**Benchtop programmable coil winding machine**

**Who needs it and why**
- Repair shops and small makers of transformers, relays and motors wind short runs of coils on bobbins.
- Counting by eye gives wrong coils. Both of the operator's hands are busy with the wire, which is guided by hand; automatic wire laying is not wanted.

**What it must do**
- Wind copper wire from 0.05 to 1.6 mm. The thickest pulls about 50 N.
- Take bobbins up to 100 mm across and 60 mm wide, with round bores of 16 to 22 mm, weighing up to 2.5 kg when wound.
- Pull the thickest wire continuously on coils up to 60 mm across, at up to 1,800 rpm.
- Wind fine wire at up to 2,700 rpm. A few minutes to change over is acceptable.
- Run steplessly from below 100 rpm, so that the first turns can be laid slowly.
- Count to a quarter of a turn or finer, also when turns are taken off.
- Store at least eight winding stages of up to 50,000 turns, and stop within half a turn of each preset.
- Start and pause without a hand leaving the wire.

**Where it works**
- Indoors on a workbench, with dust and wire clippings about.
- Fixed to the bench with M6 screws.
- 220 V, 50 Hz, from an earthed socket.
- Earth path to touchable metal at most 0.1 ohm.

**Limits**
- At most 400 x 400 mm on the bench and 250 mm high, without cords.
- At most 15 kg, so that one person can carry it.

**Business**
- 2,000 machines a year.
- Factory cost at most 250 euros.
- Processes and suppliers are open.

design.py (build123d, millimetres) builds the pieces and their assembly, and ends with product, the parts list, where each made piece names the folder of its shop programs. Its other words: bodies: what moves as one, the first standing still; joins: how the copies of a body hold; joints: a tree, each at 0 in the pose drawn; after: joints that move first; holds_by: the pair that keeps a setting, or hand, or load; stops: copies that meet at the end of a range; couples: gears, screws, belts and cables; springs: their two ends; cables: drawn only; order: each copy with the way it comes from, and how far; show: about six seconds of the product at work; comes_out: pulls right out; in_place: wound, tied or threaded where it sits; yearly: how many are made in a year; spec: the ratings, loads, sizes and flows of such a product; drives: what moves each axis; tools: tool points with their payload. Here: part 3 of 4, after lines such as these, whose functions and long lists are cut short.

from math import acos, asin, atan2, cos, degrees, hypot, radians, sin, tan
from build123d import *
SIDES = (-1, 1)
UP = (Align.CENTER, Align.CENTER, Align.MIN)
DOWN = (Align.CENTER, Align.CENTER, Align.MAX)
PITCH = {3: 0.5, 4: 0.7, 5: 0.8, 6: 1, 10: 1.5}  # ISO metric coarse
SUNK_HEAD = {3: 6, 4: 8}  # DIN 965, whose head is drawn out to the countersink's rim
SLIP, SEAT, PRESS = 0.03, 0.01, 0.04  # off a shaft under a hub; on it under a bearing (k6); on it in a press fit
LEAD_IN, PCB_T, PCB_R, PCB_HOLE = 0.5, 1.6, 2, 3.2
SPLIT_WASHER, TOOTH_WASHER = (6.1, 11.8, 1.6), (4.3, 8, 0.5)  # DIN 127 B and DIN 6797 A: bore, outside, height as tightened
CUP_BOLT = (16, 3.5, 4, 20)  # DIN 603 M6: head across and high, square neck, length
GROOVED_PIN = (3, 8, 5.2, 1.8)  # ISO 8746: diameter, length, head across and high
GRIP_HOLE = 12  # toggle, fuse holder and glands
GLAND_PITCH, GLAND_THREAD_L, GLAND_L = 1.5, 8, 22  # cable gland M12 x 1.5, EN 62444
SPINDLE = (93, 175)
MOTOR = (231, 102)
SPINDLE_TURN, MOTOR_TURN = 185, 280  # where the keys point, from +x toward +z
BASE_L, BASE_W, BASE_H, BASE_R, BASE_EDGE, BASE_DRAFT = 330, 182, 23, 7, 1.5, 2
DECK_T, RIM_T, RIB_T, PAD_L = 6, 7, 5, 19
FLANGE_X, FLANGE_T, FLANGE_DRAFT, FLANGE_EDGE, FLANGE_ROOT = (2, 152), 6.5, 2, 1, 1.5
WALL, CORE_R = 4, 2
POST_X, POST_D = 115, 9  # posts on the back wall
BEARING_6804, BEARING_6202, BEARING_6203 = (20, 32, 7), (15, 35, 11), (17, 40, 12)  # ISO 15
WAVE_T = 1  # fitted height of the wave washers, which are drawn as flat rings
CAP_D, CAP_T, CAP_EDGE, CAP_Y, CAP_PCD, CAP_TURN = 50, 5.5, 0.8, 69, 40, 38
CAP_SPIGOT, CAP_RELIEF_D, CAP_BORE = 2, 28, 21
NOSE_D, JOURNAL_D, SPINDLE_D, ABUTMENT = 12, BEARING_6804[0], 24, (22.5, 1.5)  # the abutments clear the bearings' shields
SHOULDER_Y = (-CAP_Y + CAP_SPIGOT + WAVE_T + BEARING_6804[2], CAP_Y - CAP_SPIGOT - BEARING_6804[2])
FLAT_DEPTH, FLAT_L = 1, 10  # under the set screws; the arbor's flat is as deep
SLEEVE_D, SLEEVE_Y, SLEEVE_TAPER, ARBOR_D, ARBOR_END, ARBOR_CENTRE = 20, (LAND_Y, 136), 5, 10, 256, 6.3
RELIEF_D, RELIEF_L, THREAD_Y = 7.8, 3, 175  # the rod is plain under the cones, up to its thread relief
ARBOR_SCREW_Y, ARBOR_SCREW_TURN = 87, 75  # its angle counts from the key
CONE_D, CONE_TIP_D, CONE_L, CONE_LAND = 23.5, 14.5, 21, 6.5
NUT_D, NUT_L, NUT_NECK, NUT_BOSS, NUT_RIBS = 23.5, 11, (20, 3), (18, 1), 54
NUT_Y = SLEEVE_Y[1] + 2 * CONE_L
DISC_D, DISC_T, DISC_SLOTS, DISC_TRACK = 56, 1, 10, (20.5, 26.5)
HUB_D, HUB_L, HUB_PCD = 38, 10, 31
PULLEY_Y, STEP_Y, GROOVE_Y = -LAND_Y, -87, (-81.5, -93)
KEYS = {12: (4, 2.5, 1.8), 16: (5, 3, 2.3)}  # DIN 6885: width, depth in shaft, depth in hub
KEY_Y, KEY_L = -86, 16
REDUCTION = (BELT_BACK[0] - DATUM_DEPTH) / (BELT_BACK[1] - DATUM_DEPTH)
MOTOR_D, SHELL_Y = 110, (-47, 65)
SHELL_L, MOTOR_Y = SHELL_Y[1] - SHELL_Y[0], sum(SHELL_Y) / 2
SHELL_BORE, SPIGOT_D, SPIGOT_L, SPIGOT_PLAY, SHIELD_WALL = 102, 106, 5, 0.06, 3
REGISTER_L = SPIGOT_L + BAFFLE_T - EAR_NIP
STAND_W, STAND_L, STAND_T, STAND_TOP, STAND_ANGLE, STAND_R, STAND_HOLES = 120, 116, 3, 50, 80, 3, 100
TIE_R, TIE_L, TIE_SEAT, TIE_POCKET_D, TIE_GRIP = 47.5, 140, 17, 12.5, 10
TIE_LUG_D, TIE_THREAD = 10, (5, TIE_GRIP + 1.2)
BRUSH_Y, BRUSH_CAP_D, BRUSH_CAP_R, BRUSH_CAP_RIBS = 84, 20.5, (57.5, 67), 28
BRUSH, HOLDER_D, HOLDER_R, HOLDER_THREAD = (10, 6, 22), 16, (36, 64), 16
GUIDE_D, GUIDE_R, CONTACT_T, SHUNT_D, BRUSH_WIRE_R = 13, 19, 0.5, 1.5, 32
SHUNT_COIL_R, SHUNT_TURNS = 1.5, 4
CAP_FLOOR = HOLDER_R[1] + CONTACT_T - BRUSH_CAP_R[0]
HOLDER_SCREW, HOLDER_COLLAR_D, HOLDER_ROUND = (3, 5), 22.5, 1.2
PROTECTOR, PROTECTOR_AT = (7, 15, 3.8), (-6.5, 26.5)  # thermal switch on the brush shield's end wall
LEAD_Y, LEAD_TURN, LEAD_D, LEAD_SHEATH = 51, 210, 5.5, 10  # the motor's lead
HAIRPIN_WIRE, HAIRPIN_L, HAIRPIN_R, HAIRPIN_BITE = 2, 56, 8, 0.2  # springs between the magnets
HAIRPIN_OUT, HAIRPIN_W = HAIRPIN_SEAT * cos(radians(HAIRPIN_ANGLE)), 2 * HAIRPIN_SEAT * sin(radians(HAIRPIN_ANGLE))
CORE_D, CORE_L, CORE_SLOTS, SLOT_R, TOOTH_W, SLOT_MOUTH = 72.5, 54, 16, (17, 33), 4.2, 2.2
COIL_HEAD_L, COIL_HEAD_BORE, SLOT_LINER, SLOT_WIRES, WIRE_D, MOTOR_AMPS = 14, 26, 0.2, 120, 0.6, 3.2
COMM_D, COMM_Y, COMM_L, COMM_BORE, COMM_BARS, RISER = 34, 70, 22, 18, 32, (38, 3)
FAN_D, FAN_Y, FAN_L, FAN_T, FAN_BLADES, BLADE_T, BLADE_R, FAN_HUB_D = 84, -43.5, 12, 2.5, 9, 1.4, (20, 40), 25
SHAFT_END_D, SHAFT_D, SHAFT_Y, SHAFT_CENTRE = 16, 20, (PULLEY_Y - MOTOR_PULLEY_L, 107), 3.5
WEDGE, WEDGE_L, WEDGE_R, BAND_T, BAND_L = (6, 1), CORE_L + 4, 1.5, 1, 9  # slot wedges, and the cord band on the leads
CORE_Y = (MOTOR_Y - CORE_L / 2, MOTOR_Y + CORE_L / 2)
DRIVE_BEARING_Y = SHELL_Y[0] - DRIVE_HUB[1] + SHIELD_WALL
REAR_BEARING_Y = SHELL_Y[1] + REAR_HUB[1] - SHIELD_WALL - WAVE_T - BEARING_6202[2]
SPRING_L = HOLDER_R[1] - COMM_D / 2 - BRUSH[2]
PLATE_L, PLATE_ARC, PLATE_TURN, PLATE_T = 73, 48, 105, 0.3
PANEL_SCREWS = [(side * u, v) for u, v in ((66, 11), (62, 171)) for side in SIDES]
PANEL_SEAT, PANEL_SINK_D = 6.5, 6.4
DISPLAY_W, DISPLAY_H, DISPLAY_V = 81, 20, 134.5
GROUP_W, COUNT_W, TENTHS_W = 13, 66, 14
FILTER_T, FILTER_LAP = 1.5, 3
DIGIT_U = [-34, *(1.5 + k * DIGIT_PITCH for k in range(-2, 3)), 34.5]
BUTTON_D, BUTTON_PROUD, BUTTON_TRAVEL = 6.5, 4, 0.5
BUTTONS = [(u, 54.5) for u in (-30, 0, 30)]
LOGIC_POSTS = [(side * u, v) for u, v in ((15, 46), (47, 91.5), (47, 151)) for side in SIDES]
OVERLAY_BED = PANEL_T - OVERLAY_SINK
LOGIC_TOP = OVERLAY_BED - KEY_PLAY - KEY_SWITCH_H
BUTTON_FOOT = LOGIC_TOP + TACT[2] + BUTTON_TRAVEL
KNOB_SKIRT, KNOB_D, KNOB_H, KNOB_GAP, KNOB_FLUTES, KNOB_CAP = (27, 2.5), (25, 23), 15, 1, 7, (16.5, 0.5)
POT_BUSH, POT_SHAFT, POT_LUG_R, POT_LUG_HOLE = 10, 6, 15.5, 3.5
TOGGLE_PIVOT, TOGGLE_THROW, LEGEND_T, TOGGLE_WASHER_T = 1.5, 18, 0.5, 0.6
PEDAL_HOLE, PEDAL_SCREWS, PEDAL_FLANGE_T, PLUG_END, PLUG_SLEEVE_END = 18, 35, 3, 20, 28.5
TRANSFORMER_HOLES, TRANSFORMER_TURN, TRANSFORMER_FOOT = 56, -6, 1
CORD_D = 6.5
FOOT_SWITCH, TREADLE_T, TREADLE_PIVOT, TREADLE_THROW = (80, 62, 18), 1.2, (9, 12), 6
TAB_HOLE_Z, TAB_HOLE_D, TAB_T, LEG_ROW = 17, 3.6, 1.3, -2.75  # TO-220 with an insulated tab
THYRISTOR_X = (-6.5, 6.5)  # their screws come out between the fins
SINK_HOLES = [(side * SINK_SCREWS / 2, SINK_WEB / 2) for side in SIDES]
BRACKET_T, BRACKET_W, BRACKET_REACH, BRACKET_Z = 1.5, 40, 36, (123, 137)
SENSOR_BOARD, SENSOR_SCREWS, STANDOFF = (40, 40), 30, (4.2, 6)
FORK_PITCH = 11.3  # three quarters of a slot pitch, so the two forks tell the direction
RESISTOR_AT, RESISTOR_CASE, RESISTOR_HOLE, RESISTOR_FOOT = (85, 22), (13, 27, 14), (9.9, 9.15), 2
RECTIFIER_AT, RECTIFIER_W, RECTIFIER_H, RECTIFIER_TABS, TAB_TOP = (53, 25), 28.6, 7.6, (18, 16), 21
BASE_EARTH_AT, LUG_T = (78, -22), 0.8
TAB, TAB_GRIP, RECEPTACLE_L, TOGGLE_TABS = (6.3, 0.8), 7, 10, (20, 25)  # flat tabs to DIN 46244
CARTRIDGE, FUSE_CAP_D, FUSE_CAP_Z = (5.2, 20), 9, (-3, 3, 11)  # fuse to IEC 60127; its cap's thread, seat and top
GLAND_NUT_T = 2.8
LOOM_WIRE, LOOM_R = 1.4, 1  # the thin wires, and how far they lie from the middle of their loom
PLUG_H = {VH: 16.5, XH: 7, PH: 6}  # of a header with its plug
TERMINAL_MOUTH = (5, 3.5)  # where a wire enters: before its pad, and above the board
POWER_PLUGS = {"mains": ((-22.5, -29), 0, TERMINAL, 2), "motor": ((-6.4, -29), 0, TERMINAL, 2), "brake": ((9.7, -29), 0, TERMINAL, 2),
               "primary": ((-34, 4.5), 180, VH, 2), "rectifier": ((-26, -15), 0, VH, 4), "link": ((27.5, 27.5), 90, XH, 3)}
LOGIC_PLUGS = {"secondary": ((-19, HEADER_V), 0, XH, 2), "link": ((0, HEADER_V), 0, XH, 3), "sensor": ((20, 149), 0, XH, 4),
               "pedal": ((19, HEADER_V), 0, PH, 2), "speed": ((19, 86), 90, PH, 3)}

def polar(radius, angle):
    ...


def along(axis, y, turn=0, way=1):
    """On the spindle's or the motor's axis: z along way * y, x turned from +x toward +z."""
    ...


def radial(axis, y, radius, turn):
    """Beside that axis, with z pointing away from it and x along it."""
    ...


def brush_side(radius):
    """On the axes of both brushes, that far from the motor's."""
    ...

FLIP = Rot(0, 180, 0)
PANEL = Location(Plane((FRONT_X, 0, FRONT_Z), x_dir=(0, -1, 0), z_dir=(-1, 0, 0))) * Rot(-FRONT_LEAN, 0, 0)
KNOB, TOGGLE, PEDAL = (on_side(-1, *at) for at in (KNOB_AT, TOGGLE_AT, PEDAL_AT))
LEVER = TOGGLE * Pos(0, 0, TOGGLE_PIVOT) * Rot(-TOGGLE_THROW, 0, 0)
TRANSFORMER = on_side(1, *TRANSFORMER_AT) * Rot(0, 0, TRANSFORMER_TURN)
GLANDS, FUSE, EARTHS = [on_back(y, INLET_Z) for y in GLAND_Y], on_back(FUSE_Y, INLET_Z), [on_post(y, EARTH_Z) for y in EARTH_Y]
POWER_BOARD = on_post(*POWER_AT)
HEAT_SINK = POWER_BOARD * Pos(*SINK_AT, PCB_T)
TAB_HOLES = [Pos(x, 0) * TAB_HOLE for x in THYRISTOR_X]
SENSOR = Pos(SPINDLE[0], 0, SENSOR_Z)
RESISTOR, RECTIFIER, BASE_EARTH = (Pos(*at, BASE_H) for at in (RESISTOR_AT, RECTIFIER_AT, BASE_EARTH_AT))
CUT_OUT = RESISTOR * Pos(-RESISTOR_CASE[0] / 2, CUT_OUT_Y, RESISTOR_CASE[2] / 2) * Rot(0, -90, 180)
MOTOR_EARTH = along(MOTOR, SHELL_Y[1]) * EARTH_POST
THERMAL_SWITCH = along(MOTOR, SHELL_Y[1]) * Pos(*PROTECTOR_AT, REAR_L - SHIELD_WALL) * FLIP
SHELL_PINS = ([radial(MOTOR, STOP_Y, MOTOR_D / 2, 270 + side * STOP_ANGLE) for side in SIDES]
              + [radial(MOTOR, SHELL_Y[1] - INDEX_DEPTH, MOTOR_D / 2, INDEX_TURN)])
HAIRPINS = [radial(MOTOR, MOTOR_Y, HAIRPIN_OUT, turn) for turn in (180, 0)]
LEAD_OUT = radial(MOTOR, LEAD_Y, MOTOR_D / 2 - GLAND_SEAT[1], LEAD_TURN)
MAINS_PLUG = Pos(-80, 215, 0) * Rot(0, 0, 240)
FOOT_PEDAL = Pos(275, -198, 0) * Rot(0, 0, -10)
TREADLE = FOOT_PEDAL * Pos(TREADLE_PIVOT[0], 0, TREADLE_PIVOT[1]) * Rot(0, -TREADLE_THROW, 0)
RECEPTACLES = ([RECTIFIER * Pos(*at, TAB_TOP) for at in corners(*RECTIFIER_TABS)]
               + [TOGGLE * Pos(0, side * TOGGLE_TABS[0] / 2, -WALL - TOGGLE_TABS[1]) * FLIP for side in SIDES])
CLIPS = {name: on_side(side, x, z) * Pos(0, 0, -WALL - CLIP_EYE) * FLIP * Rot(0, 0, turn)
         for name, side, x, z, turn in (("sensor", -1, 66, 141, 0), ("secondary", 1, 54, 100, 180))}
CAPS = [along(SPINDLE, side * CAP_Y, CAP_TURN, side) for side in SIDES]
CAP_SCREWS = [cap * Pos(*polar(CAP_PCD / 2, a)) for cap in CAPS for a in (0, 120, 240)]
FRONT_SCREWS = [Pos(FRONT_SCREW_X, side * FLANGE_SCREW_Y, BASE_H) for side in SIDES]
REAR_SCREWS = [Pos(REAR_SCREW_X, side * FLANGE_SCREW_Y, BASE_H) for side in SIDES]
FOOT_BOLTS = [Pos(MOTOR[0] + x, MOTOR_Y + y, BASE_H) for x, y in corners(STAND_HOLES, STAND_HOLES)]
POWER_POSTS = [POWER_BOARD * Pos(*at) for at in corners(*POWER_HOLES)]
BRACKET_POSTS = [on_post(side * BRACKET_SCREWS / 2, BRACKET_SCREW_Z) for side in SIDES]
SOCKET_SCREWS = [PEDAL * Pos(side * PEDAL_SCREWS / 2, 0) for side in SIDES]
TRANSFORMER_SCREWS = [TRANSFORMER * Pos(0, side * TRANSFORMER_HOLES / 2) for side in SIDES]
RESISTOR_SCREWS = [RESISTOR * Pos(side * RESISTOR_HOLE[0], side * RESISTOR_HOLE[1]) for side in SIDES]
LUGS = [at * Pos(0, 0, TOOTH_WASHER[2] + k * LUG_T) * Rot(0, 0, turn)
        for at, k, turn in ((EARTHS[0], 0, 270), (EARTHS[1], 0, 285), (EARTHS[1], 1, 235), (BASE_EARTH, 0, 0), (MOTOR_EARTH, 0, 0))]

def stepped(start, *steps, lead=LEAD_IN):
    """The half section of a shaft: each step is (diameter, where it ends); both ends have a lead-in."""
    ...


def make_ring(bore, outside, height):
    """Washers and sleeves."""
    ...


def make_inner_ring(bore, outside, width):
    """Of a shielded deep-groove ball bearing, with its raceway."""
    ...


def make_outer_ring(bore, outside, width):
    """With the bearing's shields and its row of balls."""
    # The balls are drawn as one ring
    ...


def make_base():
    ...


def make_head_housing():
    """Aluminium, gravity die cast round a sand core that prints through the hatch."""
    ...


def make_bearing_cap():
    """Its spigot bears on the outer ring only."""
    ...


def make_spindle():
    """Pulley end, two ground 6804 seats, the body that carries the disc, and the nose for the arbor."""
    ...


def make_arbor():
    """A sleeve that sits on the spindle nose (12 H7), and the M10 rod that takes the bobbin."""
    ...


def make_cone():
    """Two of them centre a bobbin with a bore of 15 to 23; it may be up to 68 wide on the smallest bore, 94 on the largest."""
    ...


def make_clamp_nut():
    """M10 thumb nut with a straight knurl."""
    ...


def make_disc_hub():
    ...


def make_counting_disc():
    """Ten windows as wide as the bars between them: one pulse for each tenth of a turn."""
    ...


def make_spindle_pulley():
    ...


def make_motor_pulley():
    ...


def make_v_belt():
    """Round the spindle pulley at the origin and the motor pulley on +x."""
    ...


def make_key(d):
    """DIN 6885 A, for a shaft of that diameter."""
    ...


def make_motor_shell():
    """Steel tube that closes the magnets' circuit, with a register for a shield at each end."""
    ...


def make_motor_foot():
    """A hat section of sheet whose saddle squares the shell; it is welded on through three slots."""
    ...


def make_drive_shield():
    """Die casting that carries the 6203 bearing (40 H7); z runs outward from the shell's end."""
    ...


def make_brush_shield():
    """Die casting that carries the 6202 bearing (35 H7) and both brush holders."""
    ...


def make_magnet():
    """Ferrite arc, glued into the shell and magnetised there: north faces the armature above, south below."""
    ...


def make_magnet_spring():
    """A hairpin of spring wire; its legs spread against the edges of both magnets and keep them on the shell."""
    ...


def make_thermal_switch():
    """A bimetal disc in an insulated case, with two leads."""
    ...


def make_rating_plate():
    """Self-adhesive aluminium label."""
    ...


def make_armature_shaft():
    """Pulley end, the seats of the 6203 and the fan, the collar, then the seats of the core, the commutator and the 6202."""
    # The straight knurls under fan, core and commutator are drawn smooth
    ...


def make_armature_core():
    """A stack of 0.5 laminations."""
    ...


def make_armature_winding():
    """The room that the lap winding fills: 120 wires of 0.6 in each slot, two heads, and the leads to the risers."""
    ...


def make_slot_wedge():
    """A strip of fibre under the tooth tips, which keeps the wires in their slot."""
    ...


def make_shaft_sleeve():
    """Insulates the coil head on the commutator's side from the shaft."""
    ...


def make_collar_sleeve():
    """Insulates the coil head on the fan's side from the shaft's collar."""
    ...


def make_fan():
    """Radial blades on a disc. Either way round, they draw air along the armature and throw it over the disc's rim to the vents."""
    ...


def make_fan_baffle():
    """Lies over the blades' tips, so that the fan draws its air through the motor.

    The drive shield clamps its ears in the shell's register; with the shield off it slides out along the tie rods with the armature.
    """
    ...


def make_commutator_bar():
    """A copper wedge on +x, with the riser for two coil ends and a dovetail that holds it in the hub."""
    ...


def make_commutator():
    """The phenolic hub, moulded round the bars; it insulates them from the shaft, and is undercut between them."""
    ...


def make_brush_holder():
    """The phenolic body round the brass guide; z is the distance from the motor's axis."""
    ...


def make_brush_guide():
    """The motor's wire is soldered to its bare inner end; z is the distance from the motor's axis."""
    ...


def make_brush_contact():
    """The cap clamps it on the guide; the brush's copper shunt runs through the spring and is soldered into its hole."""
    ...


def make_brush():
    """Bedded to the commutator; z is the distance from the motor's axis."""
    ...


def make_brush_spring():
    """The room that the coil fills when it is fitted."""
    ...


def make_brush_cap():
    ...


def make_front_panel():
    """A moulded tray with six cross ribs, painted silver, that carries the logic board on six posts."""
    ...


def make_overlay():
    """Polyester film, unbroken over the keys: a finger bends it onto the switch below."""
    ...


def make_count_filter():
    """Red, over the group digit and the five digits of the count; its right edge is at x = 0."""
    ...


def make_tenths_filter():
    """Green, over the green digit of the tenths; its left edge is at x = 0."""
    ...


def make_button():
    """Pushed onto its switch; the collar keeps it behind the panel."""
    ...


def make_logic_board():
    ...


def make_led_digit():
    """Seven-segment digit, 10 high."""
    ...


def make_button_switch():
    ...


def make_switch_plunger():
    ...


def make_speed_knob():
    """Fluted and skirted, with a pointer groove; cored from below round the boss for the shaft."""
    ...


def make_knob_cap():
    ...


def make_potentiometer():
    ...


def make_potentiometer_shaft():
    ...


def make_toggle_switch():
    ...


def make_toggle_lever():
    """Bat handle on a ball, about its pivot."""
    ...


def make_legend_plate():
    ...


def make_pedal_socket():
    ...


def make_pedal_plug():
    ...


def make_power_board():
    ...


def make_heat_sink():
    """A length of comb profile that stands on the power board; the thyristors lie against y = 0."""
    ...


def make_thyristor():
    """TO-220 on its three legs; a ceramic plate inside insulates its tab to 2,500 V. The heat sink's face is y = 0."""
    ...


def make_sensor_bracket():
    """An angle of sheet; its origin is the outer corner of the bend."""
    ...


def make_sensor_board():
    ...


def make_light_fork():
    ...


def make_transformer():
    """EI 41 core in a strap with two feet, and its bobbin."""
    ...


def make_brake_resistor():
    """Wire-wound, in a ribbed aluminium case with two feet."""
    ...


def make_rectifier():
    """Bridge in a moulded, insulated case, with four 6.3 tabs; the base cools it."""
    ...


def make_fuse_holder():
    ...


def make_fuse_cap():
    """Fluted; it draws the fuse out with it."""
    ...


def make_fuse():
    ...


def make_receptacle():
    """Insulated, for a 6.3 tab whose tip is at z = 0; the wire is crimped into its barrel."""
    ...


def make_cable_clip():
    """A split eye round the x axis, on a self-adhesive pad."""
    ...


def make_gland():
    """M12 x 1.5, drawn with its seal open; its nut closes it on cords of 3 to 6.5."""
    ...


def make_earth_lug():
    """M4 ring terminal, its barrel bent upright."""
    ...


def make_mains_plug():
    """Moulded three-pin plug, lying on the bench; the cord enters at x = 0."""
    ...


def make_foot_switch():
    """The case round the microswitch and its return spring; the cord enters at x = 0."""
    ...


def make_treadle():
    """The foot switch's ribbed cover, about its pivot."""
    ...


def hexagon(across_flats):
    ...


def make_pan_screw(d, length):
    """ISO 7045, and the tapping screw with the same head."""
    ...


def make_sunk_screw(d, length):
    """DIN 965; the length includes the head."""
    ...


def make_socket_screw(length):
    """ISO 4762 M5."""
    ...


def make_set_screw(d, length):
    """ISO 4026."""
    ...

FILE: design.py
def make_split_washer():
    with BuildPart() as washer:
        add(make_ring(*SPLIT_WASHER))
        Box(SPLIT_WASHER[1], 0.8, SPLIT_WASHER[2], align=(Align.MIN, Align.CENTER, Align.MIN), mode=Mode.SUBTRACT)
    return washer.part


def make_tooth_washer():
    """Its teeth bite through the paint under an earth lug."""
    with BuildPart() as washer:
        add(make_ring(*TOOTH_WASHER))
        with PolarLocations(TOOTH_WASHER[1] / 2, 8):
            Box(1.8, 1.2, TOOTH_WASHER[2], align=UP, mode=Mode.SUBTRACT)
    return washer.part


def make_foot_bolt():
    """DIN 603 M6 x 20. Its square neck can't turn in the base's slot, so the belt is set from above with one spanner."""
    head, height, neck, length = CUP_BOLT
    with BuildPart() as bolt:
        Cylinder(head / 2, height, align=UP)
        fillet(bolt.edges().sort_by(Axis.Z)[-1], height - LEAD_IN)
        Box(6, 6, neck, align=DOWN)
        revolve(stepped(-length, (6, -neck), (5, 0)), Axis.Z)
    return bolt.part


def make_nut(d, across_flats, height):
    with BuildPart() as nut:
        revolve(stepped(0, (across_flats * 1.2, height), lead=min(0.1 * across_flats, 0.4 * height)), Axis.Z)
        extrude(hexagon(across_flats), amount=height, mode=Mode.INTERSECT)
        Hole(d / 2)
    return nut.part


def make_grooved_pin():
    """ISO 8746, with a round head; the ridges of its grooves are drawn as an oversize"""
    d, length, head, height = GROOVED_PIN
    with BuildPart() as stud:
        revolve(stepped(-length, (d + PRESS, 0), (head, height), lead=0.3), Axis.Z)
    return stud.part


def make_tie_rod():
    with BuildPart() as rod:
        revolve(stepped(-TIE_L, (5, 0)), Axis.Z)
    return rod.part


# ================================================================ assembly
if __name__ == "__main__":
    def lift(z):
        return Pos(0, 0, z)

    def bearing(*size):
        return make_inner_ring(*size), make_outer_ring(*size)

    def key_top(d):
        return d / 2 - KEYS[d][1] + KEYS[d][0]

    inner_6804, outer_6804 = bearing(*BEARING_6804)
    inner_6202, outer_6202 = bearing(*BEARING_6202)
    inner_6203, outer_6203 = bearing(*BEARING_6203)
    m3x6, m3x8, m3x12, m4x10 = (make_pan_screw(*size) for size in ((3, 6), (3, 8), (3, 12), (4, 10)))
    sunk_m3x10, sunk_m4x12, sunk_m4x16 = (make_sunk_screw(*size) for size in ((3, 10), (4, 12), (4, 16)))
    tapping_screw, set_screw, washer_m5, washer_m6 = make_pan_screw(2.9, 9.5), make_set_screw(4, 8), make_ring(5.3, 10, 1), make_ring(6.4, 16, 1.6)
    bearing_cap, cone, magnet, button, digit, lug = make_bearing_cap(), make_cone(), make_magnet(), make_button(), make_led_digit(), make_earth_lug()
    bush_nut, wedge, receptacle, commutator_bar = make_nut(GRIP_HOLE, 15, 2.2), make_slot_wedge(), make_receptacle(), make_commutator_bar()
    spindle_bearings = [along(SPINDLE, y, 0, side) for y, side in zip(SHOULDER_Y, SIDES)]
    disc = along(SPINDLE, -DISC_T / 2, SPINDLE_TURN)
    arbor_turn = SPINDLE_TURN + ARBOR_SCREW_TURN
    belt_turn = degrees(atan2(MOTOR[1] - SPINDLE[1], MOTOR[0] - SPINDLE[0]))
    ties = [along(MOTOR, SHELL_Y[0], 0, -1) * Pos(side * TIE_R, 0) for side in SIDES]
    holder_screws = along(MOTOR, BRUSH_Y + (HOLDER_D - SLIP) / 2 + HOLDER_SCREW[1])
    standoffs = [SENSOR * Pos(0, side * SENSOR_SCREWS / 2) for side in SIDES]
    filters = PANEL * Pos(DISPLAY_W / 2 - TENTHS_W, DISPLAY_V, OVERLAY_BED - FILTER_T)

    assembly = Compound(children=[
        Location() * make_base(),  # Base-1
        Location() * make_head_housing(),  # Head housing-1
        *[at * lift(FLANGE_T) * sunk_m4x16 for at in FRONT_SCREWS],  # Front flange screw
        *[at * lift(FLANGE_T) * washer_m5 for at in REAR_SCREWS],  # Rear flange washer
        *[at * lift(FLANGE_T + 1) * make_socket_screw(16) for at in REAR_SCREWS],  # Rear flange screw

        along(SPINDLE, 0, SPINDLE_TURN) * make_spindle(),  # Spindle-1
        *[at * inner_6804 for at in spindle_bearings],  # Spindle bearing inner
        *[at * outer_6804 for at in spindle_bearings],  # Spindle bearing outer
        along(SPINDLE, CAP_SPIGOT - CAP_Y) * make_ring(26, 31.6, WAVE_T),  # Spindle wave washer-1
        *[at * bearing_cap for at in CAPS],  # Bearing cap
        *[at * lift(CAP_T) * sunk_m4x12 for at in CAP_SCREWS],  # Cap screw
        along(SPINDLE, 0, arbor_turn) * make_arbor(),  # Arbor-1
        radial(SPINDLE, ARBOR_SCREW_Y, NOSE_D / 2 - FLAT_DEPTH + 8, arbor_turn) * make_socket_screw(8),  # Arbor screw-1
        along(SPINDLE, SLEEVE_Y[1], arbor_turn) * cone,  # Cone-1
        along(SPINDLE, NUT_Y, arbor_turn, -1) * cone,  # Cone-2
        along(SPINDLE, NUT_Y) * make_clamp_nut(),  # Clamp nut-1
        disc * make_counting_disc(),  # Counting disc-1
        disc * lift(DISC_T) * make_disc_hub(),  # Disc hub-1
        *[disc * Pos(*polar(HUB_PCD / 2, a)) * FLIP * m3x6 for a in (60, 180, 300)],  # Disc screw
        radial(SPINDLE, (DISC_T + HUB_L) / 2, SPINDLE_D / 2 - FLAT_DEPTH + 8, SPINDLE_TURN) * set_screw,  # Set screw-1

        along(SPINDLE, PULLEY_Y, SPINDLE_TURN, -1) * make_spindle_pulley(),  # Spindle pulley-1
        radial(SPINDLE, KEY_Y, key_top(NOSE_D), SPINDLE_TURN) * FLIP * make_key(NOSE_D),  # Spindle key-1
        radial(SPINDLE, GROOVE_Y[0], key_top(NOSE_D) + 8, SPINDLE_TURN) * set_screw,  # Set screw-2
        along(MOTOR, PULLEY_Y, MOTOR_TURN, -1) * make_motor_pulley(),  # Motor pulley-1

        radial(MOTOR, KEY_Y, key_top(SHAFT_END_D), MOTOR_TURN) * FLIP * make_key(SHAFT_END_D),  # Motor key-1
        radial(MOTOR, GROOVE_Y[0], key_top(SHAFT_END_D) + 8, MOTOR_TURN) * set_screw,  # Set screw-3
        along(SPINDLE, GROOVE_Y[1], belt_turn) * make_v_belt(),  # V-belt-1

        Pos(MOTOR[0], MOTOR_Y, BASE_H) * make_motor_foot(),  # Motor foot-1
        *[at * lift(-DECK_T) * FLIP * make_foot_bolt() for at in FOOT_BOLTS],  # Foot bolt
        *[at * lift(STAND_T) * washer_m6 for at in FOOT_BOLTS],  # Foot washer
        *[at * lift(STAND_T + 1.6) * make_split_washer() for at in FOOT_BOLTS],  # Foot spring washer
        *[at * lift(STAND_T + 1.6 + SPLIT_WASHER[2]) * make_nut(6, 10, 5.2) for at in FOOT_BOLTS],  # Foot nut
        along(MOTOR, MOTOR_Y) * make_motor_shell(),  # Motor shell-1
        *[at * make_grooved_pin() for at in SHELL_PINS],  # Grooved pin
        *[along(MOTOR, MOTOR_Y, turn) * magnet for turn in (90, 270)],  # Magnet
        *[at * make_magnet_spring() for at in HAIRPINS],  # Magnet spring
        along(MOTOR, MOTOR_Y, PLATE_TURN) * make_rating_plate(),  # Rating plate-1
        along(MOTOR, SHELL_Y[0] + REGISTER_L, 0, -1) * make_fan_baffle(),  # Fan baffle-1
        along(MOTOR, SHELL_Y[0], 0, -1) * make_drive_shield(),  # Drive shield-1
        along(MOTOR, SHELL_Y[1]) * make_brush_shield(),  # Brush shield-1
        THERMAL_SWITCH * make_thermal_switch(),  # Thermal switch-1
        *[at * lift(TIE_L - SHELL_L + SPIGOT_L - TIE_GRIP) * make_tie_rod() for at in ties],  # Tie rod
        *[at * lift(TIE_SEAT) * washer_m5 for at in ties],  # Tie washer
        *[at * lift(TIE_SEAT + 1) * make_nut(5, 8, 4.7) for at in ties],  # Tie nut
        along(MOTOR, 0, MOTOR_TURN) * make_armature_shaft(),  # Armature shaft-1
        along(MOTOR, MOTOR_Y) * make_armature_core(),  # Armature core-1
        along(MOTOR, MOTOR_Y) * make_armature_winding(),  # Armature winding-1
        along(MOTOR, CORE_Y[0], 0, -1) * make_collar_sleeve(),  # Collar sleeve-1
        along(MOTOR, CORE_Y[1]) * make_shaft_sleeve(),  # Shaft sleeve-1
        *[radial(MOTOR, MOTOR_Y, SLOT_R[1] - SLOT_LINER - WEDGE[1], n * 360 / CORE_SLOTS) * wedge for n in range(CORE_SLOTS)],  # Slot wedge
        along(MOTOR, COMM_Y - BAND_L) * make_ring(RISER[0], RISER[0] + 2 * BAND_T, BAND_L),  # Lead band-1
        along(MOTOR, COMM_Y) * make_commutator(),  # Commutator-1
        *[along(MOTOR, COMM_Y, n * 360 / COMM_BARS) * commutator_bar for n in range(COMM_BARS)],  # Commutator bar
        along(MOTOR, FAN_Y - FAN_L) * make_fan(),  # Fan-1
        along(MOTOR, DRIVE_BEARING_Y) * inner_6203,  # Drive bearing inner-1
        along(MOTOR, DRIVE_BEARING_Y) * outer_6203,  # Drive bearing outer-1
        along(MOTOR, REAR_BEARING_Y) * inner_6202,  # Rear bearing inner-1
        along(MOTOR, REAR_BEARING_Y) * outer_6202,  # Rear bearing outer-1
        along(MOTOR, REAR_BEARING_Y + BEARING_6202[2]) * make_ring(28, 34.6, WAVE_T),  # Motor wave washer-1
        *[at * make_brush_holder() for at in brush_side(0)],  # Brush holder
        *[at * make_brush_guide() for at in brush_side(0)],  # Brush guide
        *[at * make_brush() for at in brush_side(0)],  # Brush
        *[at * make_brush_spring() for at in brush_side(HOLDER_R[1] - SPRING_L)],  # Brush spring
        *[at * make_brush_contact() for at in brush_side(HOLDER_R[1])],  # Brush contact
        *[at * make_brush_cap() for at in brush_side(BRUSH_CAP_R[0])],  # Brush cap
        *[holder_screws * Pos(side * TIE_R, 0) * make_set_screw(*HOLDER_SCREW) for side in SIDES],  # Holder screw

        PANEL * make_front_panel(),  # Front panel-1
        *[PANEL * Pos(*at, PANEL_SEAT) * m3x12 for at in PANEL_SCREWS],  # Panel screw
        PANEL * lift(OVERLAY_BED) * make_overlay(),  # Overlay-1
        filters * make_count_filter(),  # Count filter-1
        filters * make_tenths_filter(),  # Tenths filter-1
        PANEL * lift(LOGIC_TOP - PCB_T) * make_logic_board(),  # Logic board-1
        *[PANEL * Pos(*at, LOGIC_TOP - PCB_T) * FLIP * tapping_screw for at in LOGIC_POSTS],  # Logic board screw
        *[PANEL * Pos(u, DISPLAY_V, LOGIC_TOP) * digit for u in DIGIT_U],  # LED digit
        *[PANEL * Pos(*at, LOGIC_TOP) * make_button_switch() for at in BUTTONS],  # Button switch
        *[PANEL * Pos(*at, BUTTON_FOOT) * make_switch_plunger() for at in BUTTONS],  # Switch plunger
        *[PANEL * Pos(*at, BUTTON_FOOT) * button for at in BUTTONS],  # Button

        KNOB * make_potentiometer(),  # Potentiometer-1
        KNOB * make_potentiometer_shaft(),  # Potentiometer shaft-1
        KNOB * make_nut(POT_BUSH, 14, 2.2),  # Potentiometer nut-1
        KNOB * lift(KNOB_GAP) * make_speed_knob(),  # Speed knob-1
        KNOB * lift(KNOB_GAP + KNOB_H - KNOB_CAP[1]) * make_knob_cap(),  # Knob cap-1
        TOGGLE * make_toggle_switch(),  # Toggle switch-1
        LEVER * make_toggle_lever(),  # Toggle lever-1
        TOGGLE * make_legend_plate(),  # Legend plate-1
        TOGGLE * lift(LEGEND_T) * make_ring(GRIP_HOLE + 0.2, 18.5, TOGGLE_WASHER_T),  # Toggle washer-1
        TOGGLE * lift(LEGEND_T + TOGGLE_WASHER_T) * bush_nut,  # Bush nut-1
        PEDAL * make_pedal_socket(),  # Pedal socket-1
        *[at * lift(PEDAL_FLANGE_T) * m3x8 for at in SOCKET_SCREWS],  # Socket screw
        PEDAL * make_pedal_plug(),  # Pedal plug-1
        PEDAL * lift(PLUG_END - 5) * make_ring(CORD_D, 9 + PRESS, PLUG_SLEEVE_END - PLUG_END + 5),  # Plug sleeve-1

        POWER_BOARD * make_power_board(),  # Power board-1
        *[at * lift(PCB_T) * m3x8 for at in POWER_POSTS],  # Power board screw
        HEAT_SINK * make_heat_sink(),  # Heat sink-1
        *[HEAT_SINK * Pos(*at, -PCB_T) * FLIP * m3x8 for at in SINK_HOLES],  # Heat sink screw
        *[HEAT_SINK * Pos(x, 0) * make_thyristor() for x in THYRISTOR_X],  # Thyristor
        *[HEAT_SINK * at * lift(TAB_T) * m3x8 for at in TAB_HOLES],  # Thyristor screw
        Pos(POST_X, 0, BRACKET_Z[1]) * make_sensor_bracket(),  # Sensor bracket-1
        *[at * lift(BRACKET_T) * m3x8 for at in BRACKET_POSTS],  # Bracket screw
        *[at * lift(-STANDOFF[1]) * make_ring(3, *STANDOFF) for at in standoffs],  # Standoff
        SENSOR * make_sensor_board(),  # Sensor board-1
        *[at * lift(PCB_T) * m3x6 for at in standoffs],  # Sensor board screw
        *[SENSOR * Pos(side * FORK_PITCH / 2, 0, PCB_T) * make_light_fork() for side in SIDES],  # Light fork
        TRANSFORMER * lift(-WALL) * FLIP * make_transformer(),  # Transformer-1
        *[at * sunk_m3x10 for at in TRANSFORMER_SCREWS],  # Transformer screw
        *[at * lift(-WALL - TRANSFORMER_FOOT) * FLIP * make_nut(3, 5.5, 2.4) for at in TRANSFORMER_SCREWS],  # Transformer nut
        RESISTOR * make_brake_resistor(),  # Brake resistor-1
        *[at * lift(RESISTOR_FOOT) * m3x8 for at in RESISTOR_SCREWS],  # Resistor screw
        CUT_OUT * make_thermal_switch(),  # Resistor cut-out-1
        RECTIFIER * make_rectifier(),  # Rectifier-1
        RECTIFIER * lift(RECTIFIER_H) * washer_m5,  # Rectifier washer-1
        RECTIFIER * lift(RECTIFIER_H + 1) * make_socket_screw(16),  # Rectifier screw-1
        FUSE * make_fuse_holder(),  # Fuse holder-1
        FUSE * lift(FUSE_CAP_Z[1]) * make_fuse(),  # Fuse-1
        FUSE * make_fuse_cap(),  # Fuse cap-1
        FUSE * lift(-WALL) * FLIP * bush_nut,  # Bush nut-2
        *[at * make_gland() for at in (*GLANDS, LEAD_OUT)],  # Gland
        *[at * lift(-WALL) * FLIP * make_nut(GRIP_HOLE, 15, GLAND_NUT_T) for at in GLANDS],  # Gland nut
        *[at * make_tooth_washer() for at in (*EARTHS, BASE_EARTH, MOTOR_EARTH)],  # Earth washer
        *[at * lug for at in LUGS],  # Earth lug
        *[at * lift(LUG_T) * m4x10 for at in (LUGS[0], *LUGS[2:])],  # Earth screw
        MAINS_PLUG * make_mains_plug(),  # Mains plug-1
        *[at * receptacle for at in RECEPTACLES],  # Receptacle
        *[at * make_cable_clip() for at in CLIPS.values()],  # Cable clip
        FOOT_PEDAL * make_foot_switch(),  # Foot switch-1
        TREADLE * make_treadle(),  # Treadle-1
    ])


# ================================================================ product
def spot(frame, x=0, y=0, z=0):
    return [round(v, 3) for v in (frame * Pos(x, y, z)).position]


def heading(frame, x=0, y=0, z=1):
    return [round(v, 5) for v in (frame * Pos(x, y, z)).position - frame.position]


def copies(name, last, first=1):
    return [f"{name}-{n}" for n in range(first, last + 1)]


def made(name, material, finish, **more):
    return {name: {"folder": name.lower().replace(" ", "_"), "material": material, "finish": finish, **more}}


def standard(designation, *names, **more):
    return {name: {"bought": designation, **more} for name in names}


def bought(name, designation, material, finish, **more):
    return {name: {"bought": designation, "material": material, "finish": finish, **more}}


def thread(male, d, pitch, start, stop, x=0):
    return [{"male": male, "d": d, "pitch": pitch, "from": [x, 0, start], "to": [x, 0, stop]}]


def sunk_screw(name, d, length):
    return bought(name, f"countersunk cross-recess screw DIN 965 M{d}x{length}", "steel", "brass",
                  threads=thread(True, d, PITCH[d], (d - SUNK_HEAD[d]) / 2, -length))


def put(what, way=None, travel=30):
    """A step of the assembly; the way that it comes from is a direction, or a frame's z."""
    step = {"put": [what] if isinstance(what, str) else what}
    return step if way is None else {**step, "from": heading(way) if isinstance(way, Location) else list(way), "travel": travel}


def end(frame, point, way):
    return ["frame", spot(frame, *point), heading(frame, *way)]


def via(point, way):
    return ["frame", list(point), list(way)]


def cable(d, colour, *through):
    return {"d": d, "finish": f"{colour} plastic", "through": list(through)}


def pin(plug, n):
    (x, y), turn, pitch, ways = plug
    dx, dy = polar((n - (ways - 1) / 2) * pitch, turn)
    return x + dx, y + dy


def terminal(name, n):
    """The mouth of a screw terminal, at the power board's lower edge."""
    x, y = pin(POWER_PLUGS[name], n)
    return end(POWER_BOARD, (x, y - TERMINAL_MOUTH[0], PCB_T + TERMINAL_MOUTH[1]), (0, 1, 0))


def power_plug(name, n, way=-1):
    plug = POWER_PLUGS[name]
    return end(POWER_BOARD, (*pin(plug, n), PCB_T + PLUG_H[plug[2]]), (0, 0, way))


def logic_plug(name, n):
    plug = LOGIC_PLUGS[name]
    return end(PANEL, (*pin(plug, n), LOGIC_TOP - PCB_T - PLUG_H[plug[2]]), ABOVE)


def in_loom(frame, n, wires):
    """The place of one wire in its loom, which runs along the frame's x."""
    return end(frame, (0, *polar(LOOM_R, 360 * n / wires)), REAR)


def brush_shunt(at):
    """The copper braid lies coiled in the spring under the contact, and draws out as the brush wears."""
    quarters = 4 * SHUNT_TURNS
    rise, run = SPRING_L / quarters, SHUNT_COIL_R * radians(90)
    way = tuple(Vector(0, run, rise).normalized())
    coil = [end(at * Rot(0, 0, 90 * n), (SHUNT_COIL_R, 0, n * rise - SPRING_L), way) for n in range(2, quarters - 1)]
    return {"d": SHUNT_D, "finish": "copper", "through": [end(at, (0, 0, -SPRING_L), ABOVE), *coil, end(at, (0, 0, CONTACT_T), ABOVE)]}


def crimp(n, way=1):
    return end(RECEPTACLES[n], (0, 0, RECEPTACLE_L), (0, 0, way))


def lug_barrel(n):
    return end(LUGS[n], (8, 0, 7), BELOW)


FRONT, REAR, BELT_SIDE, ARBOR_SIDE, BELOW, ABOVE = (-1, 0, 0), (1, 0, 0), (0, -1, 0), (0, 1, 0), (0, 0, -1), (0, 0, 1)
HAMMER_GREY, EARTH_GREEN = "#6f7175 paint", "#7fb02a"
RECTIFIER_WIRES = (("blue", 1), ("red", 2), ("black", 3), ("brown", 0))  # for each tab, its way in the plug
BUTTON_NAMES = ("view button", "reset button", "start button")
ARBOR_AXIS = {"at": spot(along(SPINDLE, NUT_Y)), "axis": list(ARBOR_SIDE)}
SPINDLE_KEY, MOTOR_KEY = radial(SPINDLE, KEY_Y, 0, SPINDLE_TURN), radial(MOTOR, KEY_Y, 0, MOTOR_TURN)
NUT_RUN, CONE_RUN = (ARBOR_END - NUT_Y) / PITCH[ARBOR_D] * 360, ARBOR_END - NUT_Y + CONE_L
CORD_CORES, LEAD_CORES = (end(gland, (0, 0, -12), BELOW) for gland in GLANDS)
MOTOR_CORES = end(LEAD_OUT, (0, 0, -LEAD_SHEATH), BELOW)
MOTOR_BENDS = [end(LEAD_OUT, (9, side, -LEAD_SHEATH - 7), (1, 0, 0)) for side in SIDES]
BRUSH_WIRES = [end(at, (-GUIDE_D / 2, 0, 0), (1, 0, 0)) for at in brush_side(BRUSH_WIRE_R)]
SWITCH_LEADS = [end(THERMAL_SWITCH, (side * 2, PROTECTOR[1] / 2 - 1, PROTECTOR[2]), (0, 0, side)) for side in SIDES]
CUT_OUT_LEADS = [end(CUT_OUT, (-side * 2, PROTECTOR[1] / 2, PROTECTOR[2] / 2), (0, side, 0)) for side in SIDES]
TOGGLE_NAME, POT_NAME = "toggle switch 250 V 10 A, bush M12", "potentiometer 10 k linear, 2 W, bush M10, knurled shaft 6"
TACT_NAME, FOOT_SWITCH_NAME = "tactile push switch 12 x 12, 12 V 50 mA", "foot switch with spring return, 250 V 10 A"
HOLDER_NAME, COMMUTATOR_NAME = "cartridge brush holder 6 x 10, 250 V 6 A", "moulded commutator, 32 bars, 34 x 18 x 22"

product = {
    "name": "Benchtop programmable coil winder",
    "yearly": 2000,
    "pieces": {
        **made("Base", "cast iron", HAMMER_GREY),
        **made("Head housing", "aluminium A356", HAMMER_GREY),
        **made("Spindle", "steel C45", "steel"),
        **made("Bearing cap", "free-cutting steel 11SMnPb30", "blackened steel"),
        **made("Arbor", "alloy steel 42CrMo4", "zinc steel", threads=thread(True, ARBOR_D, PITCH[ARBOR_D], THREAD_Y, ARBOR_END)),
        **made("Cone", "free-cutting steel 11SMnPb30", "blackened steel"),
        **made("Clamp nut", "free-cutting steel 11SMnPb30", "blackened steel", threads=thread(False, ARBOR_D, PITCH[ARBOR_D], 0, NUT_L)),
        **made("Counting disc", "steel DC01", "blackened steel"),
        **made("Disc hub", "aluminium 6061-T6", "aluminium"),
        **made("Spindle pulley", "cast iron", "blackened steel"),
        **made("Motor pulley", "steel C45", "steel"),
        **made("Motor foot", "mild steel S235", HAMMER_GREY),
        **made("Motor shell", "mild steel S235", HAMMER_GREY),
        **made("Magnet", "ceramic ferrite magnet", "#303032 plastic"),
        **made("Magnet spring", "spring steel", "blackened steel", flexible=True),
        **made("Rating plate", "aluminium 5052-H32", "white paint"),
        **made("Drive shield", "aluminium A380", HAMMER_GREY),
        **made("Brush shield", "aluminium A380", HAMMER_GREY,
               threads=[t for side in SIDES for t in thread(False, 5, PITCH[5], -SPIGOT_L, TIE_THREAD[1] - SPIGOT_L, side * TIE_R)]),
        **made("Armature shaft", "steel C45", "steel"),
        **made("Armature core", "electrical steel M400-50A", "steel"),
        **made("Armature winding", "copper winding", "copper"),
        **made("Slot wedge", "vulcanised fibre", "#a8402e plastic"),
        **made("Shaft sleeve", "phenolic laminate", "#7a4a24 plastic"),
        **made("Collar sleeve", "phenolic laminate", "#7a4a24 plastic"),
        **made("Fan", "PA6-GF30", "black plastic"),
        **made("Fan baffle", "vulcanised fibre", "#a8402e plastic"),
        **made("Brush spring", "stainless steel 304", "stainless steel"),
        **made("Brush contact", "brass C260", "brass"),
        **made("Front panel", "PC V0", "#c4c5c8 paint"),
        **made("Overlay", "PET", "#4a494e plastic"),
        **made("Count filter", "acrylic", "#f0183c plastic"),
        **made("Tenths filter", "acrylic", "#3f6b50 plastic"),
        **made("Button", "ABS", "black plastic"),
        **made("Speed knob", "ABS", "black plastic"),
        **made("Knob cap", "aluminium 5052-H32", "aluminium"),
        **made("Logic board", "FR4", "green plastic"),
        **made("Power board", "FR4", "green plastic"),
        **made("Sensor board", "FR4", "green plastic"),
        **made("Heat sink", "aluminium 6063-T6", "black anodised aluminium"),
        **made("Sensor bracket", "galvanised steel DX51D", "zinc steel"),

        **standard("BEARING 6804", "Spindle bearing inner", "Spindle bearing outer"),
        **standard("BEARING 6202", "Rear bearing inner", "Rear bearing outer"),
        **standard("BEARING 6203", "Drive bearing inner", "Drive bearing outer"),
        **standard("ISO4762 M5x16", "Rear flange screw", "Rectifier screw", finish="blackened steel"),
        **standard("ISO4762 M5x8", "Arbor screw", finish="blackened steel"),
        **standard("ISO4026 M4x8", "Set screw", finish="blackened steel"),
        **standard("ISO4026 M3x5", "Holder screw", finish="blackened steel"),
        **standard("ISO7045 M3x6", "Disc screw", "Sensor board screw"),
        **standard("ISO7045 M3x8", "Power board screw", "Heat sink screw", "Thyristor screw", "Bracket screw", "Resistor screw", "Socket screw"),
        **standard("ISO7045 M3x12", "Panel screw", finish="brass"),
        **standard("ISO7045 M4x10", "Earth screw"),
        **standard("TAPPING 2.9x9.5", "Logic board screw"),
        **standard(f"ROD M5x{TIE_L}", "Tie rod"),
        **standard("ISO4032 M3", "Transformer nut"),
        **standard("ISO4032 M5", "Tie nut"),
        **standard("ISO4032 M6", "Foot nut"),
        **standard("ISO7089 M5", "Rear flange washer", "Tie washer", "Rectifier washer"),
        **standard("STANDOFF M3x6", "Standoff"),
        **standard("GLAND M12", "Gland", finish="black plastic"),
        **bought("Foot bolt", "cup square bolt DIN 603 M6x20", "steel", "zinc steel", threads=thread(True, 6, PITCH[6], -CUP_BOLT[2], -CUP_BOLT[3])),
        **sunk_screw("Front flange screw", 4, 16),
        **sunk_screw("Cap screw", 4, 12),
        **sunk_screw("Transformer screw", 3, 10),

        **bought("V-belt", "V-belt 8 x 5, datum length 460, DIN 2215", "rubber", "black rubber"),
        **bought("Spindle key", "parallel key DIN 6885 A 4x4x16", "steel", "steel"),
        **bought("Motor key", "parallel key DIN 6885 A 5x5x16", "steel", "steel"),
        **bought("Grooved pin", "round head grooved pin ISO 8746 3x8", "steel", "zinc steel"),
        **bought("Spindle wave washer", "wave spring washer for a 32 bore, free height 3", "spring steel", "blackened steel", grams=1),
        **bought("Motor wave washer", "wave spring washer for a 35 bore, free height 3", "spring steel", "blackened steel", grams=1),
        **bought("Foot washer", "wide washer 6.4 x 16 x 1.6", "steel", "zinc steel"),
        **bought("Foot spring washer", "spring washer DIN 127 B 6", "spring steel", "zinc steel"),
        **bought("Earth washer", "toothed washer DIN 6797 A 4.3", "spring steel", "zinc steel"),
        **bought("Lead band", "polyester binding cord 1 mm", "fabric", "#e6dcc0 plastic"),
        **bought("Commutator", COMMUTATOR_NAME, "bakelite", "#4a2c1c plastic"),
        **bought("Commutator bar", COMMUTATOR_NAME, "copper", "copper"),
        **bought("Brush holder", HOLDER_NAME, "bakelite", "black plastic",
                 threads=thread(True, HOLDER_THREAD, 1, BRUSH_CAP_R[0] - CONTACT_T, HOLDER_R[1])),
        **bought("Brush guide", HOLDER_NAME, "brass", "brass"),
        **bought("Brush cap", "brush cap M16x1", "bakelite", "black plastic", threads=thread(False, HOLDER_THREAD, 1, 0, CAP_FLOOR)),
        **bought("Brush", "carbon brush 6 x 10 x 22 with shunt", "graphite", "#2a2a2c plastic"),
        **bought("Thermal switch", "bimetal thermal cut-out, insulated, opens at 70 C, 250 V 10 A", "PBT-GF30", "white plastic", grams=2),
        **bought("Resistor cut-out", "bimetal thermal cut-out, insulated, opens at 100 C, 250 V 10 A", "PBT-GF30", "white plastic", grams=2),
        **bought("LED digit", "seven-segment LED digit 10 mm, 2 V 10 mA", "ABS", "black plastic", grams=1),
        **bought("Button switch", TACT_NAME, "PA6", "black plastic"),
        **bought("Switch plunger", TACT_NAME, "PA6", "white plastic"),
        **bought("Potentiometer", POT_NAME, "steel", "zinc steel", grams=24, threads=thread(True, POT_BUSH, 0.75, -WALL, 4)),
        **bought("Potentiometer shaft", POT_NAME, "brass", "brass"),
        **bought("Potentiometer nut", "bush nut M10x0.75", "brass", "chrome", threads=thread(False, POT_BUSH, 0.75, 0, 2.2)),
        **bought("Toggle switch", TOGGLE_NAME, "bakelite", "chrome", grams=20, threads=thread(True, GRIP_HOLE, 0.75, -WALL, 5.5)),
        **bought("Toggle lever", TOGGLE_NAME, "brass", "chrome"),
        **bought("Legend plate", "on-off plate for a 12 bush", "aluminium", "aluminium"),
        **bought("Toggle washer", "bush washer 12 x 18.5", "steel", "chrome"),
        **bought("Bush nut", "bush nut M12x0.75", "brass", "chrome", threads=thread(False, GRIP_HOLE, 0.75, 0, 2.2)),
        **bought("Gland nut", "lock nut M12x1.5", "brass", "chrome", threads=thread(False, GRIP_HOLE, GLAND_PITCH, 0, GLAND_NUT_T)),
        **bought("Pedal socket", "flanged two-pole socket 250 V 5 A", "PA6", "#2f6690 plastic"),
        **bought("Pedal plug", "round two-pole plug of the pedal's cord, 250 V 5 A", "PA6", "#1d3f7c plastic"),
        **bought("Plug sleeve", "cord sleeve 6.5 x 9", "TPE", "#b9babf plastic"),
        **bought("Thyristor", "thyristor S8015L, 800 V 15 A, TO-220 with insulated tab", "epoxy", "black plastic", grams=2),
        **bought("Rectifier", "bridge rectifier GBPC1510, 1000 V 15 A", "epoxy", "black plastic", grams=16),
        **bought("Light fork", "slotted optical sensor 5 V 20 mA, gap 5", "PC", "black plastic", grams=1),
        **bought("Transformer", "transformer EI 41 with thermal fuse, 220 V to 10.5 V, 3 VA", "steel", "zinc steel", grams=160),
        **bought("Brake resistor", "aluminium-housed resistor 33 ohm 25 W", "aluminium", "brass", grams=14),
        **bought("Fuse holder", "panel fuse holder 5 x 20, 250 V 10 A", "bakelite", "black plastic",
                 threads=thread(True, GRIP_HOLE, 0.75, 0, -10) + thread(False, FUSE_CAP_D, 1, FUSE_CAP_Z[1], FUSE_CAP_Z[0] - 1.5)),

        **bought("Fuse cap", "screw cap M9x1 of the fuse holder", "bakelite", "black plastic",
                 threads=thread(True, FUSE_CAP_D, 1, FUSE_CAP_Z[1], FUSE_CAP_Z[0])),
        **bought("Fuse", "ceramic fuse 5 x 20, slow, 250 V 5 A", "ceramic", "white plastic", grams=1),
        **bought("Receptacle", "insulated spring clip receptacle 6.3 x 0.8, DIN 46245", "brass", "#2a5fc0 plastic", grams=1),
        **bought("Cable clip", "self-adhesive cable clip 5", "PA6", "white plastic"),
        **bought("Foot switch", FOOT_SWITCH_NAME, "ABS", "black plastic", grams=60),
        **bought("Treadle", FOOT_SWITCH_NAME, "ABS", "black plastic"),
        **bought("Earth lug", "ring terminal M4", "brass", "zinc steel"),
        **bought("Mains plug", "moulded mains plug with earth, 250 V 10 A", "PVC", "black plastic"),
    },
    "bodies": {
        "frame": ["Base-1"],
        "spindle": ["Spindle-1", *copies("Spindle bearing inner", 2), "Arbor-1", "Arbor screw-1", "Counting disc-1", "Disc hub-1",
                    *copies("Disc screw", 3), *copies("Set screw", 2), "Spindle pulley-1", "Spindle key-1"],
        "armature": ["Armature shaft-1", "Armature core-1", "Armature winding-1", "Commutator-1", "Fan-1", "Drive bearing inner-1",
                     "Rear bearing inner-1", "Motor pulley-1", "Motor key-1", "Set screw-3", "Collar sleeve-1", "Shaft sleeve-1",
                     *copies("Slot wedge", CORE_SLOTS), "Lead band-1", *copies("Commutator bar", COMM_BARS)],
        "clamp nut": ["Clamp nut-1"],
        "outer cone": ["Cone-2"],
        "inner cone": ["Cone-1"],
        "speed knob": ["Potentiometer shaft-1", "Speed knob-1", "Knob cap-1"],
        "power toggle": ["Toggle lever-1"],
        "treadle": ["Treadle-1"],
        **{name: [f"Switch plunger-{n}", f"Button-{n}"] for n, name in enumerate(BUTTON_NAMES, 1)},
    },
    "joins": [
        ["Motor foot-1", "Motor shell-1", "weld"],  # MIG, through the three slots
        *[[piece, "Motor shell-1", "glue"] for piece in copies("Magnet", 2)],
        *[[piece, "Motor shell-1", "press"] for piece in copies("Grooved pin", len(SHELL_PINS))],
        ["Thermal switch-1", "Brush shield-1", "glue"],  # heat-conducting epoxy
        ["Resistor cut-out-1", "Brake resistor-1", "glue"],  # heat-conducting epoxy for 180 C
        ["Rating plate-1", "Motor shell-1", "glue"],  # self-adhesive
        *[[piece, "Armature shaft-1", "press"] for piece in ("Armature core-1", "Commutator-1", "Fan-1")],  # on knurls
        *[[piece, "Armature shaft-1", "press"] for piece in ("Drive bearing inner-1", "Rear bearing inner-1")],
        *[["Armature winding-1", piece, "glue"]
          for piece in ("Armature core-1", "Collar sleeve-1", "Shaft sleeve-1", *copies("Slot wedge", CORE_SLOTS))],  # varnish
        ["Lead band-1", "Armature winding-1", "tie"],
        *[["Armature winding-1", piece, "solder"] for piece in copies("Commutator bar", COMM_BARS)],
        *[[piece, "Spindle-1", "press"] for piece in copies("Spindle bearing inner", 2)],
        *[[piece, "Front panel-1", "glue"] for piece in ("Overlay-1", "Count filter-1", "Tenths filter-1")],
        *[[piece, "Logic board-1", "solder"] for piece in copies("LED digit", len(DIGIT_U)) + copies("Button switch", 3)],
        *[[f"Button-{n}", f"Switch plunger-{n}", "press"] for n in (1, 2, 3)],
        ["Speed knob-1", "Potentiometer shaft-1", "press"],  # on its knurl
        ["Knob cap-1", "Speed knob-1", "glue"],
        ["Pedal plug-1", "Pedal socket-1", "press"],  # held by its sprung contacts, and pulled out by hand
        ["Plug sleeve-1", "Pedal plug-1", "press"],
        *[[piece, "Power board-1", "solder"] for piece in copies("Thyristor", 2)],
        *[[piece, "Sensor board-1", "solder"] for piece in copies("Light fork", 2)],
        *[[piece, "Sensor bracket-1", "press"] for piece in copies("Standoff", 2)],  # self-clinching
        *[[piece, "Rectifier-1", "clamp"] for piece in copies("Receptacle", 4)],
        *[[piece, "Toggle switch-1", "clamp"] for piece in copies("Receptacle", 6, 5)],
        *[[piece, "Head housing-1", "glue"] for piece in copies("Cable clip", len(CLIPS))],  # self-adhesive
    ],
    "joints": [
        {"name": "spindle", "type": "hinge", "on": "frame", "moves": "spindle", "at": spot(along(SPINDLE, 0)), "axis": list(ARBOR_SIDE)},
        {"name": "motor", "type": "hinge", "on": "frame", "moves": "armature", "at": spot(along(MOTOR, MOTOR_Y)), "axis": list(ARBOR_SIDE)},
        {"name": "clamp nut", "type": "screw", "on": "spindle", "moves": "clamp nut", **ARBOR_AXIS, "pitch": PITCH[ARBOR_D],
         "range": [0, NUT_RUN], "comes_out": True},
        {"name": "outer cone", "type": "slide", "on": "spindle", "moves": "outer cone", **ARBOR_AXIS,
         "range": [0, CONE_RUN], "after": {"clamp nut": NUT_RUN}, "comes_out": True},
        {"name": "inner cone", "type": "slide", "on": "spindle", "moves": "inner cone", **ARBOR_AXIS,
         "range": [0, CONE_RUN + CONE_L], "after": {"clamp nut": NUT_RUN, "outer cone": CONE_RUN}, "comes_out": True},
        {"name": "speed knob", "type": "hinge", "on": "frame", "moves": "speed knob", "at": spot(KNOB), "axis": heading(KNOB, *BELOW),
         "range": [-150, 150], "holds_by": ["Potentiometer-1", "Potentiometer shaft-1"]},
        {"name": "power toggle", "type": "hinge", "on": "frame", "moves": "power toggle", "at": spot(LEVER),
         "axis": list(REAR), "range": [0, 2 * TOGGLE_THROW], "holds_by": ["Toggle switch-1", "Toggle lever-1"]},
        # Treadle and buttons keep no setting: the springs inside their switches return them
        {"name": "treadle", "type": "hinge", "on": "frame", "moves": "treadle", "at": spot(TREADLE), "axis": heading(TREADLE, 0, 1, 0),
         "range": [0, TREADLE_THROW], "holds_by": ["Foot switch-1", "Treadle-1"]},
        *[{"name": name, "type": "slide", "on": "frame", "moves": name, "at": spot(PANEL, *at, BUTTON_FOOT),
           "axis": heading(PANEL, *BELOW), "range": [0, BUTTON_TRAVEL], "holds_by": [f"Button switch-{n}", f"Switch plunger-{n}"]}
          for n, (name, at) in enumerate(zip(BUTTON_NAMES, BUTTONS), 1)],
    ],
    "stops": [
        {"joint": "clamp nut", "at": 0, "between": ["Clamp nut-1", "Cone-2"]},
        {"joint": "outer cone", "at": 0, "between": ["Cone-2", "Cone-1"]},
        {"joint": "inner cone", "at": 0, "between": ["Cone-1", "Arbor-1"]},
        *[{"joint": name, "at": BUTTON_TRAVEL, "between": [f"Switch plunger-{n}", f"Button switch-{n}"]} for n, name in enumerate(BUTTON_NAMES, 1)],
    ],
    "springs": [{"copy": f"Magnet spring-{n}", "from": ["frame", spot(at, -HAIRPIN_L / 2, -HAIRPIN_W / 2)],
                 "to": ["frame", spot(at, -HAIRPIN_L / 2, HAIRPIN_W / 2)]} for n, at in enumerate(HAIRPINS, 1)],
    "couples": [{"follows": "motor", "drive": "spindle", "between": ["Motor pulley-1", "Spindle pulley-1"], "belt": "V-belt-1"}],
    # The motor gives 1.2 N m, and twice that while it starts; the belt passes 95%. Its resistor brake holds nothing at rest.
    "drives": [{"joint": "spindle", "by": ["Motor shell-1", "Armature shaft-1"], "rated": round(1.2 * REDUCTION * 0.95, 1),
                "peak": 2 * round(1.2 * REDUCTION * 0.95, 1), "speed": 2000 * 6, "brake": False}],
    "tools": [{"on": "Arbor-1", "at": spot(along(SPINDLE, (SLEEVE_Y[1] + ARBOR_END) / 2)), "payload_kg": 3}],
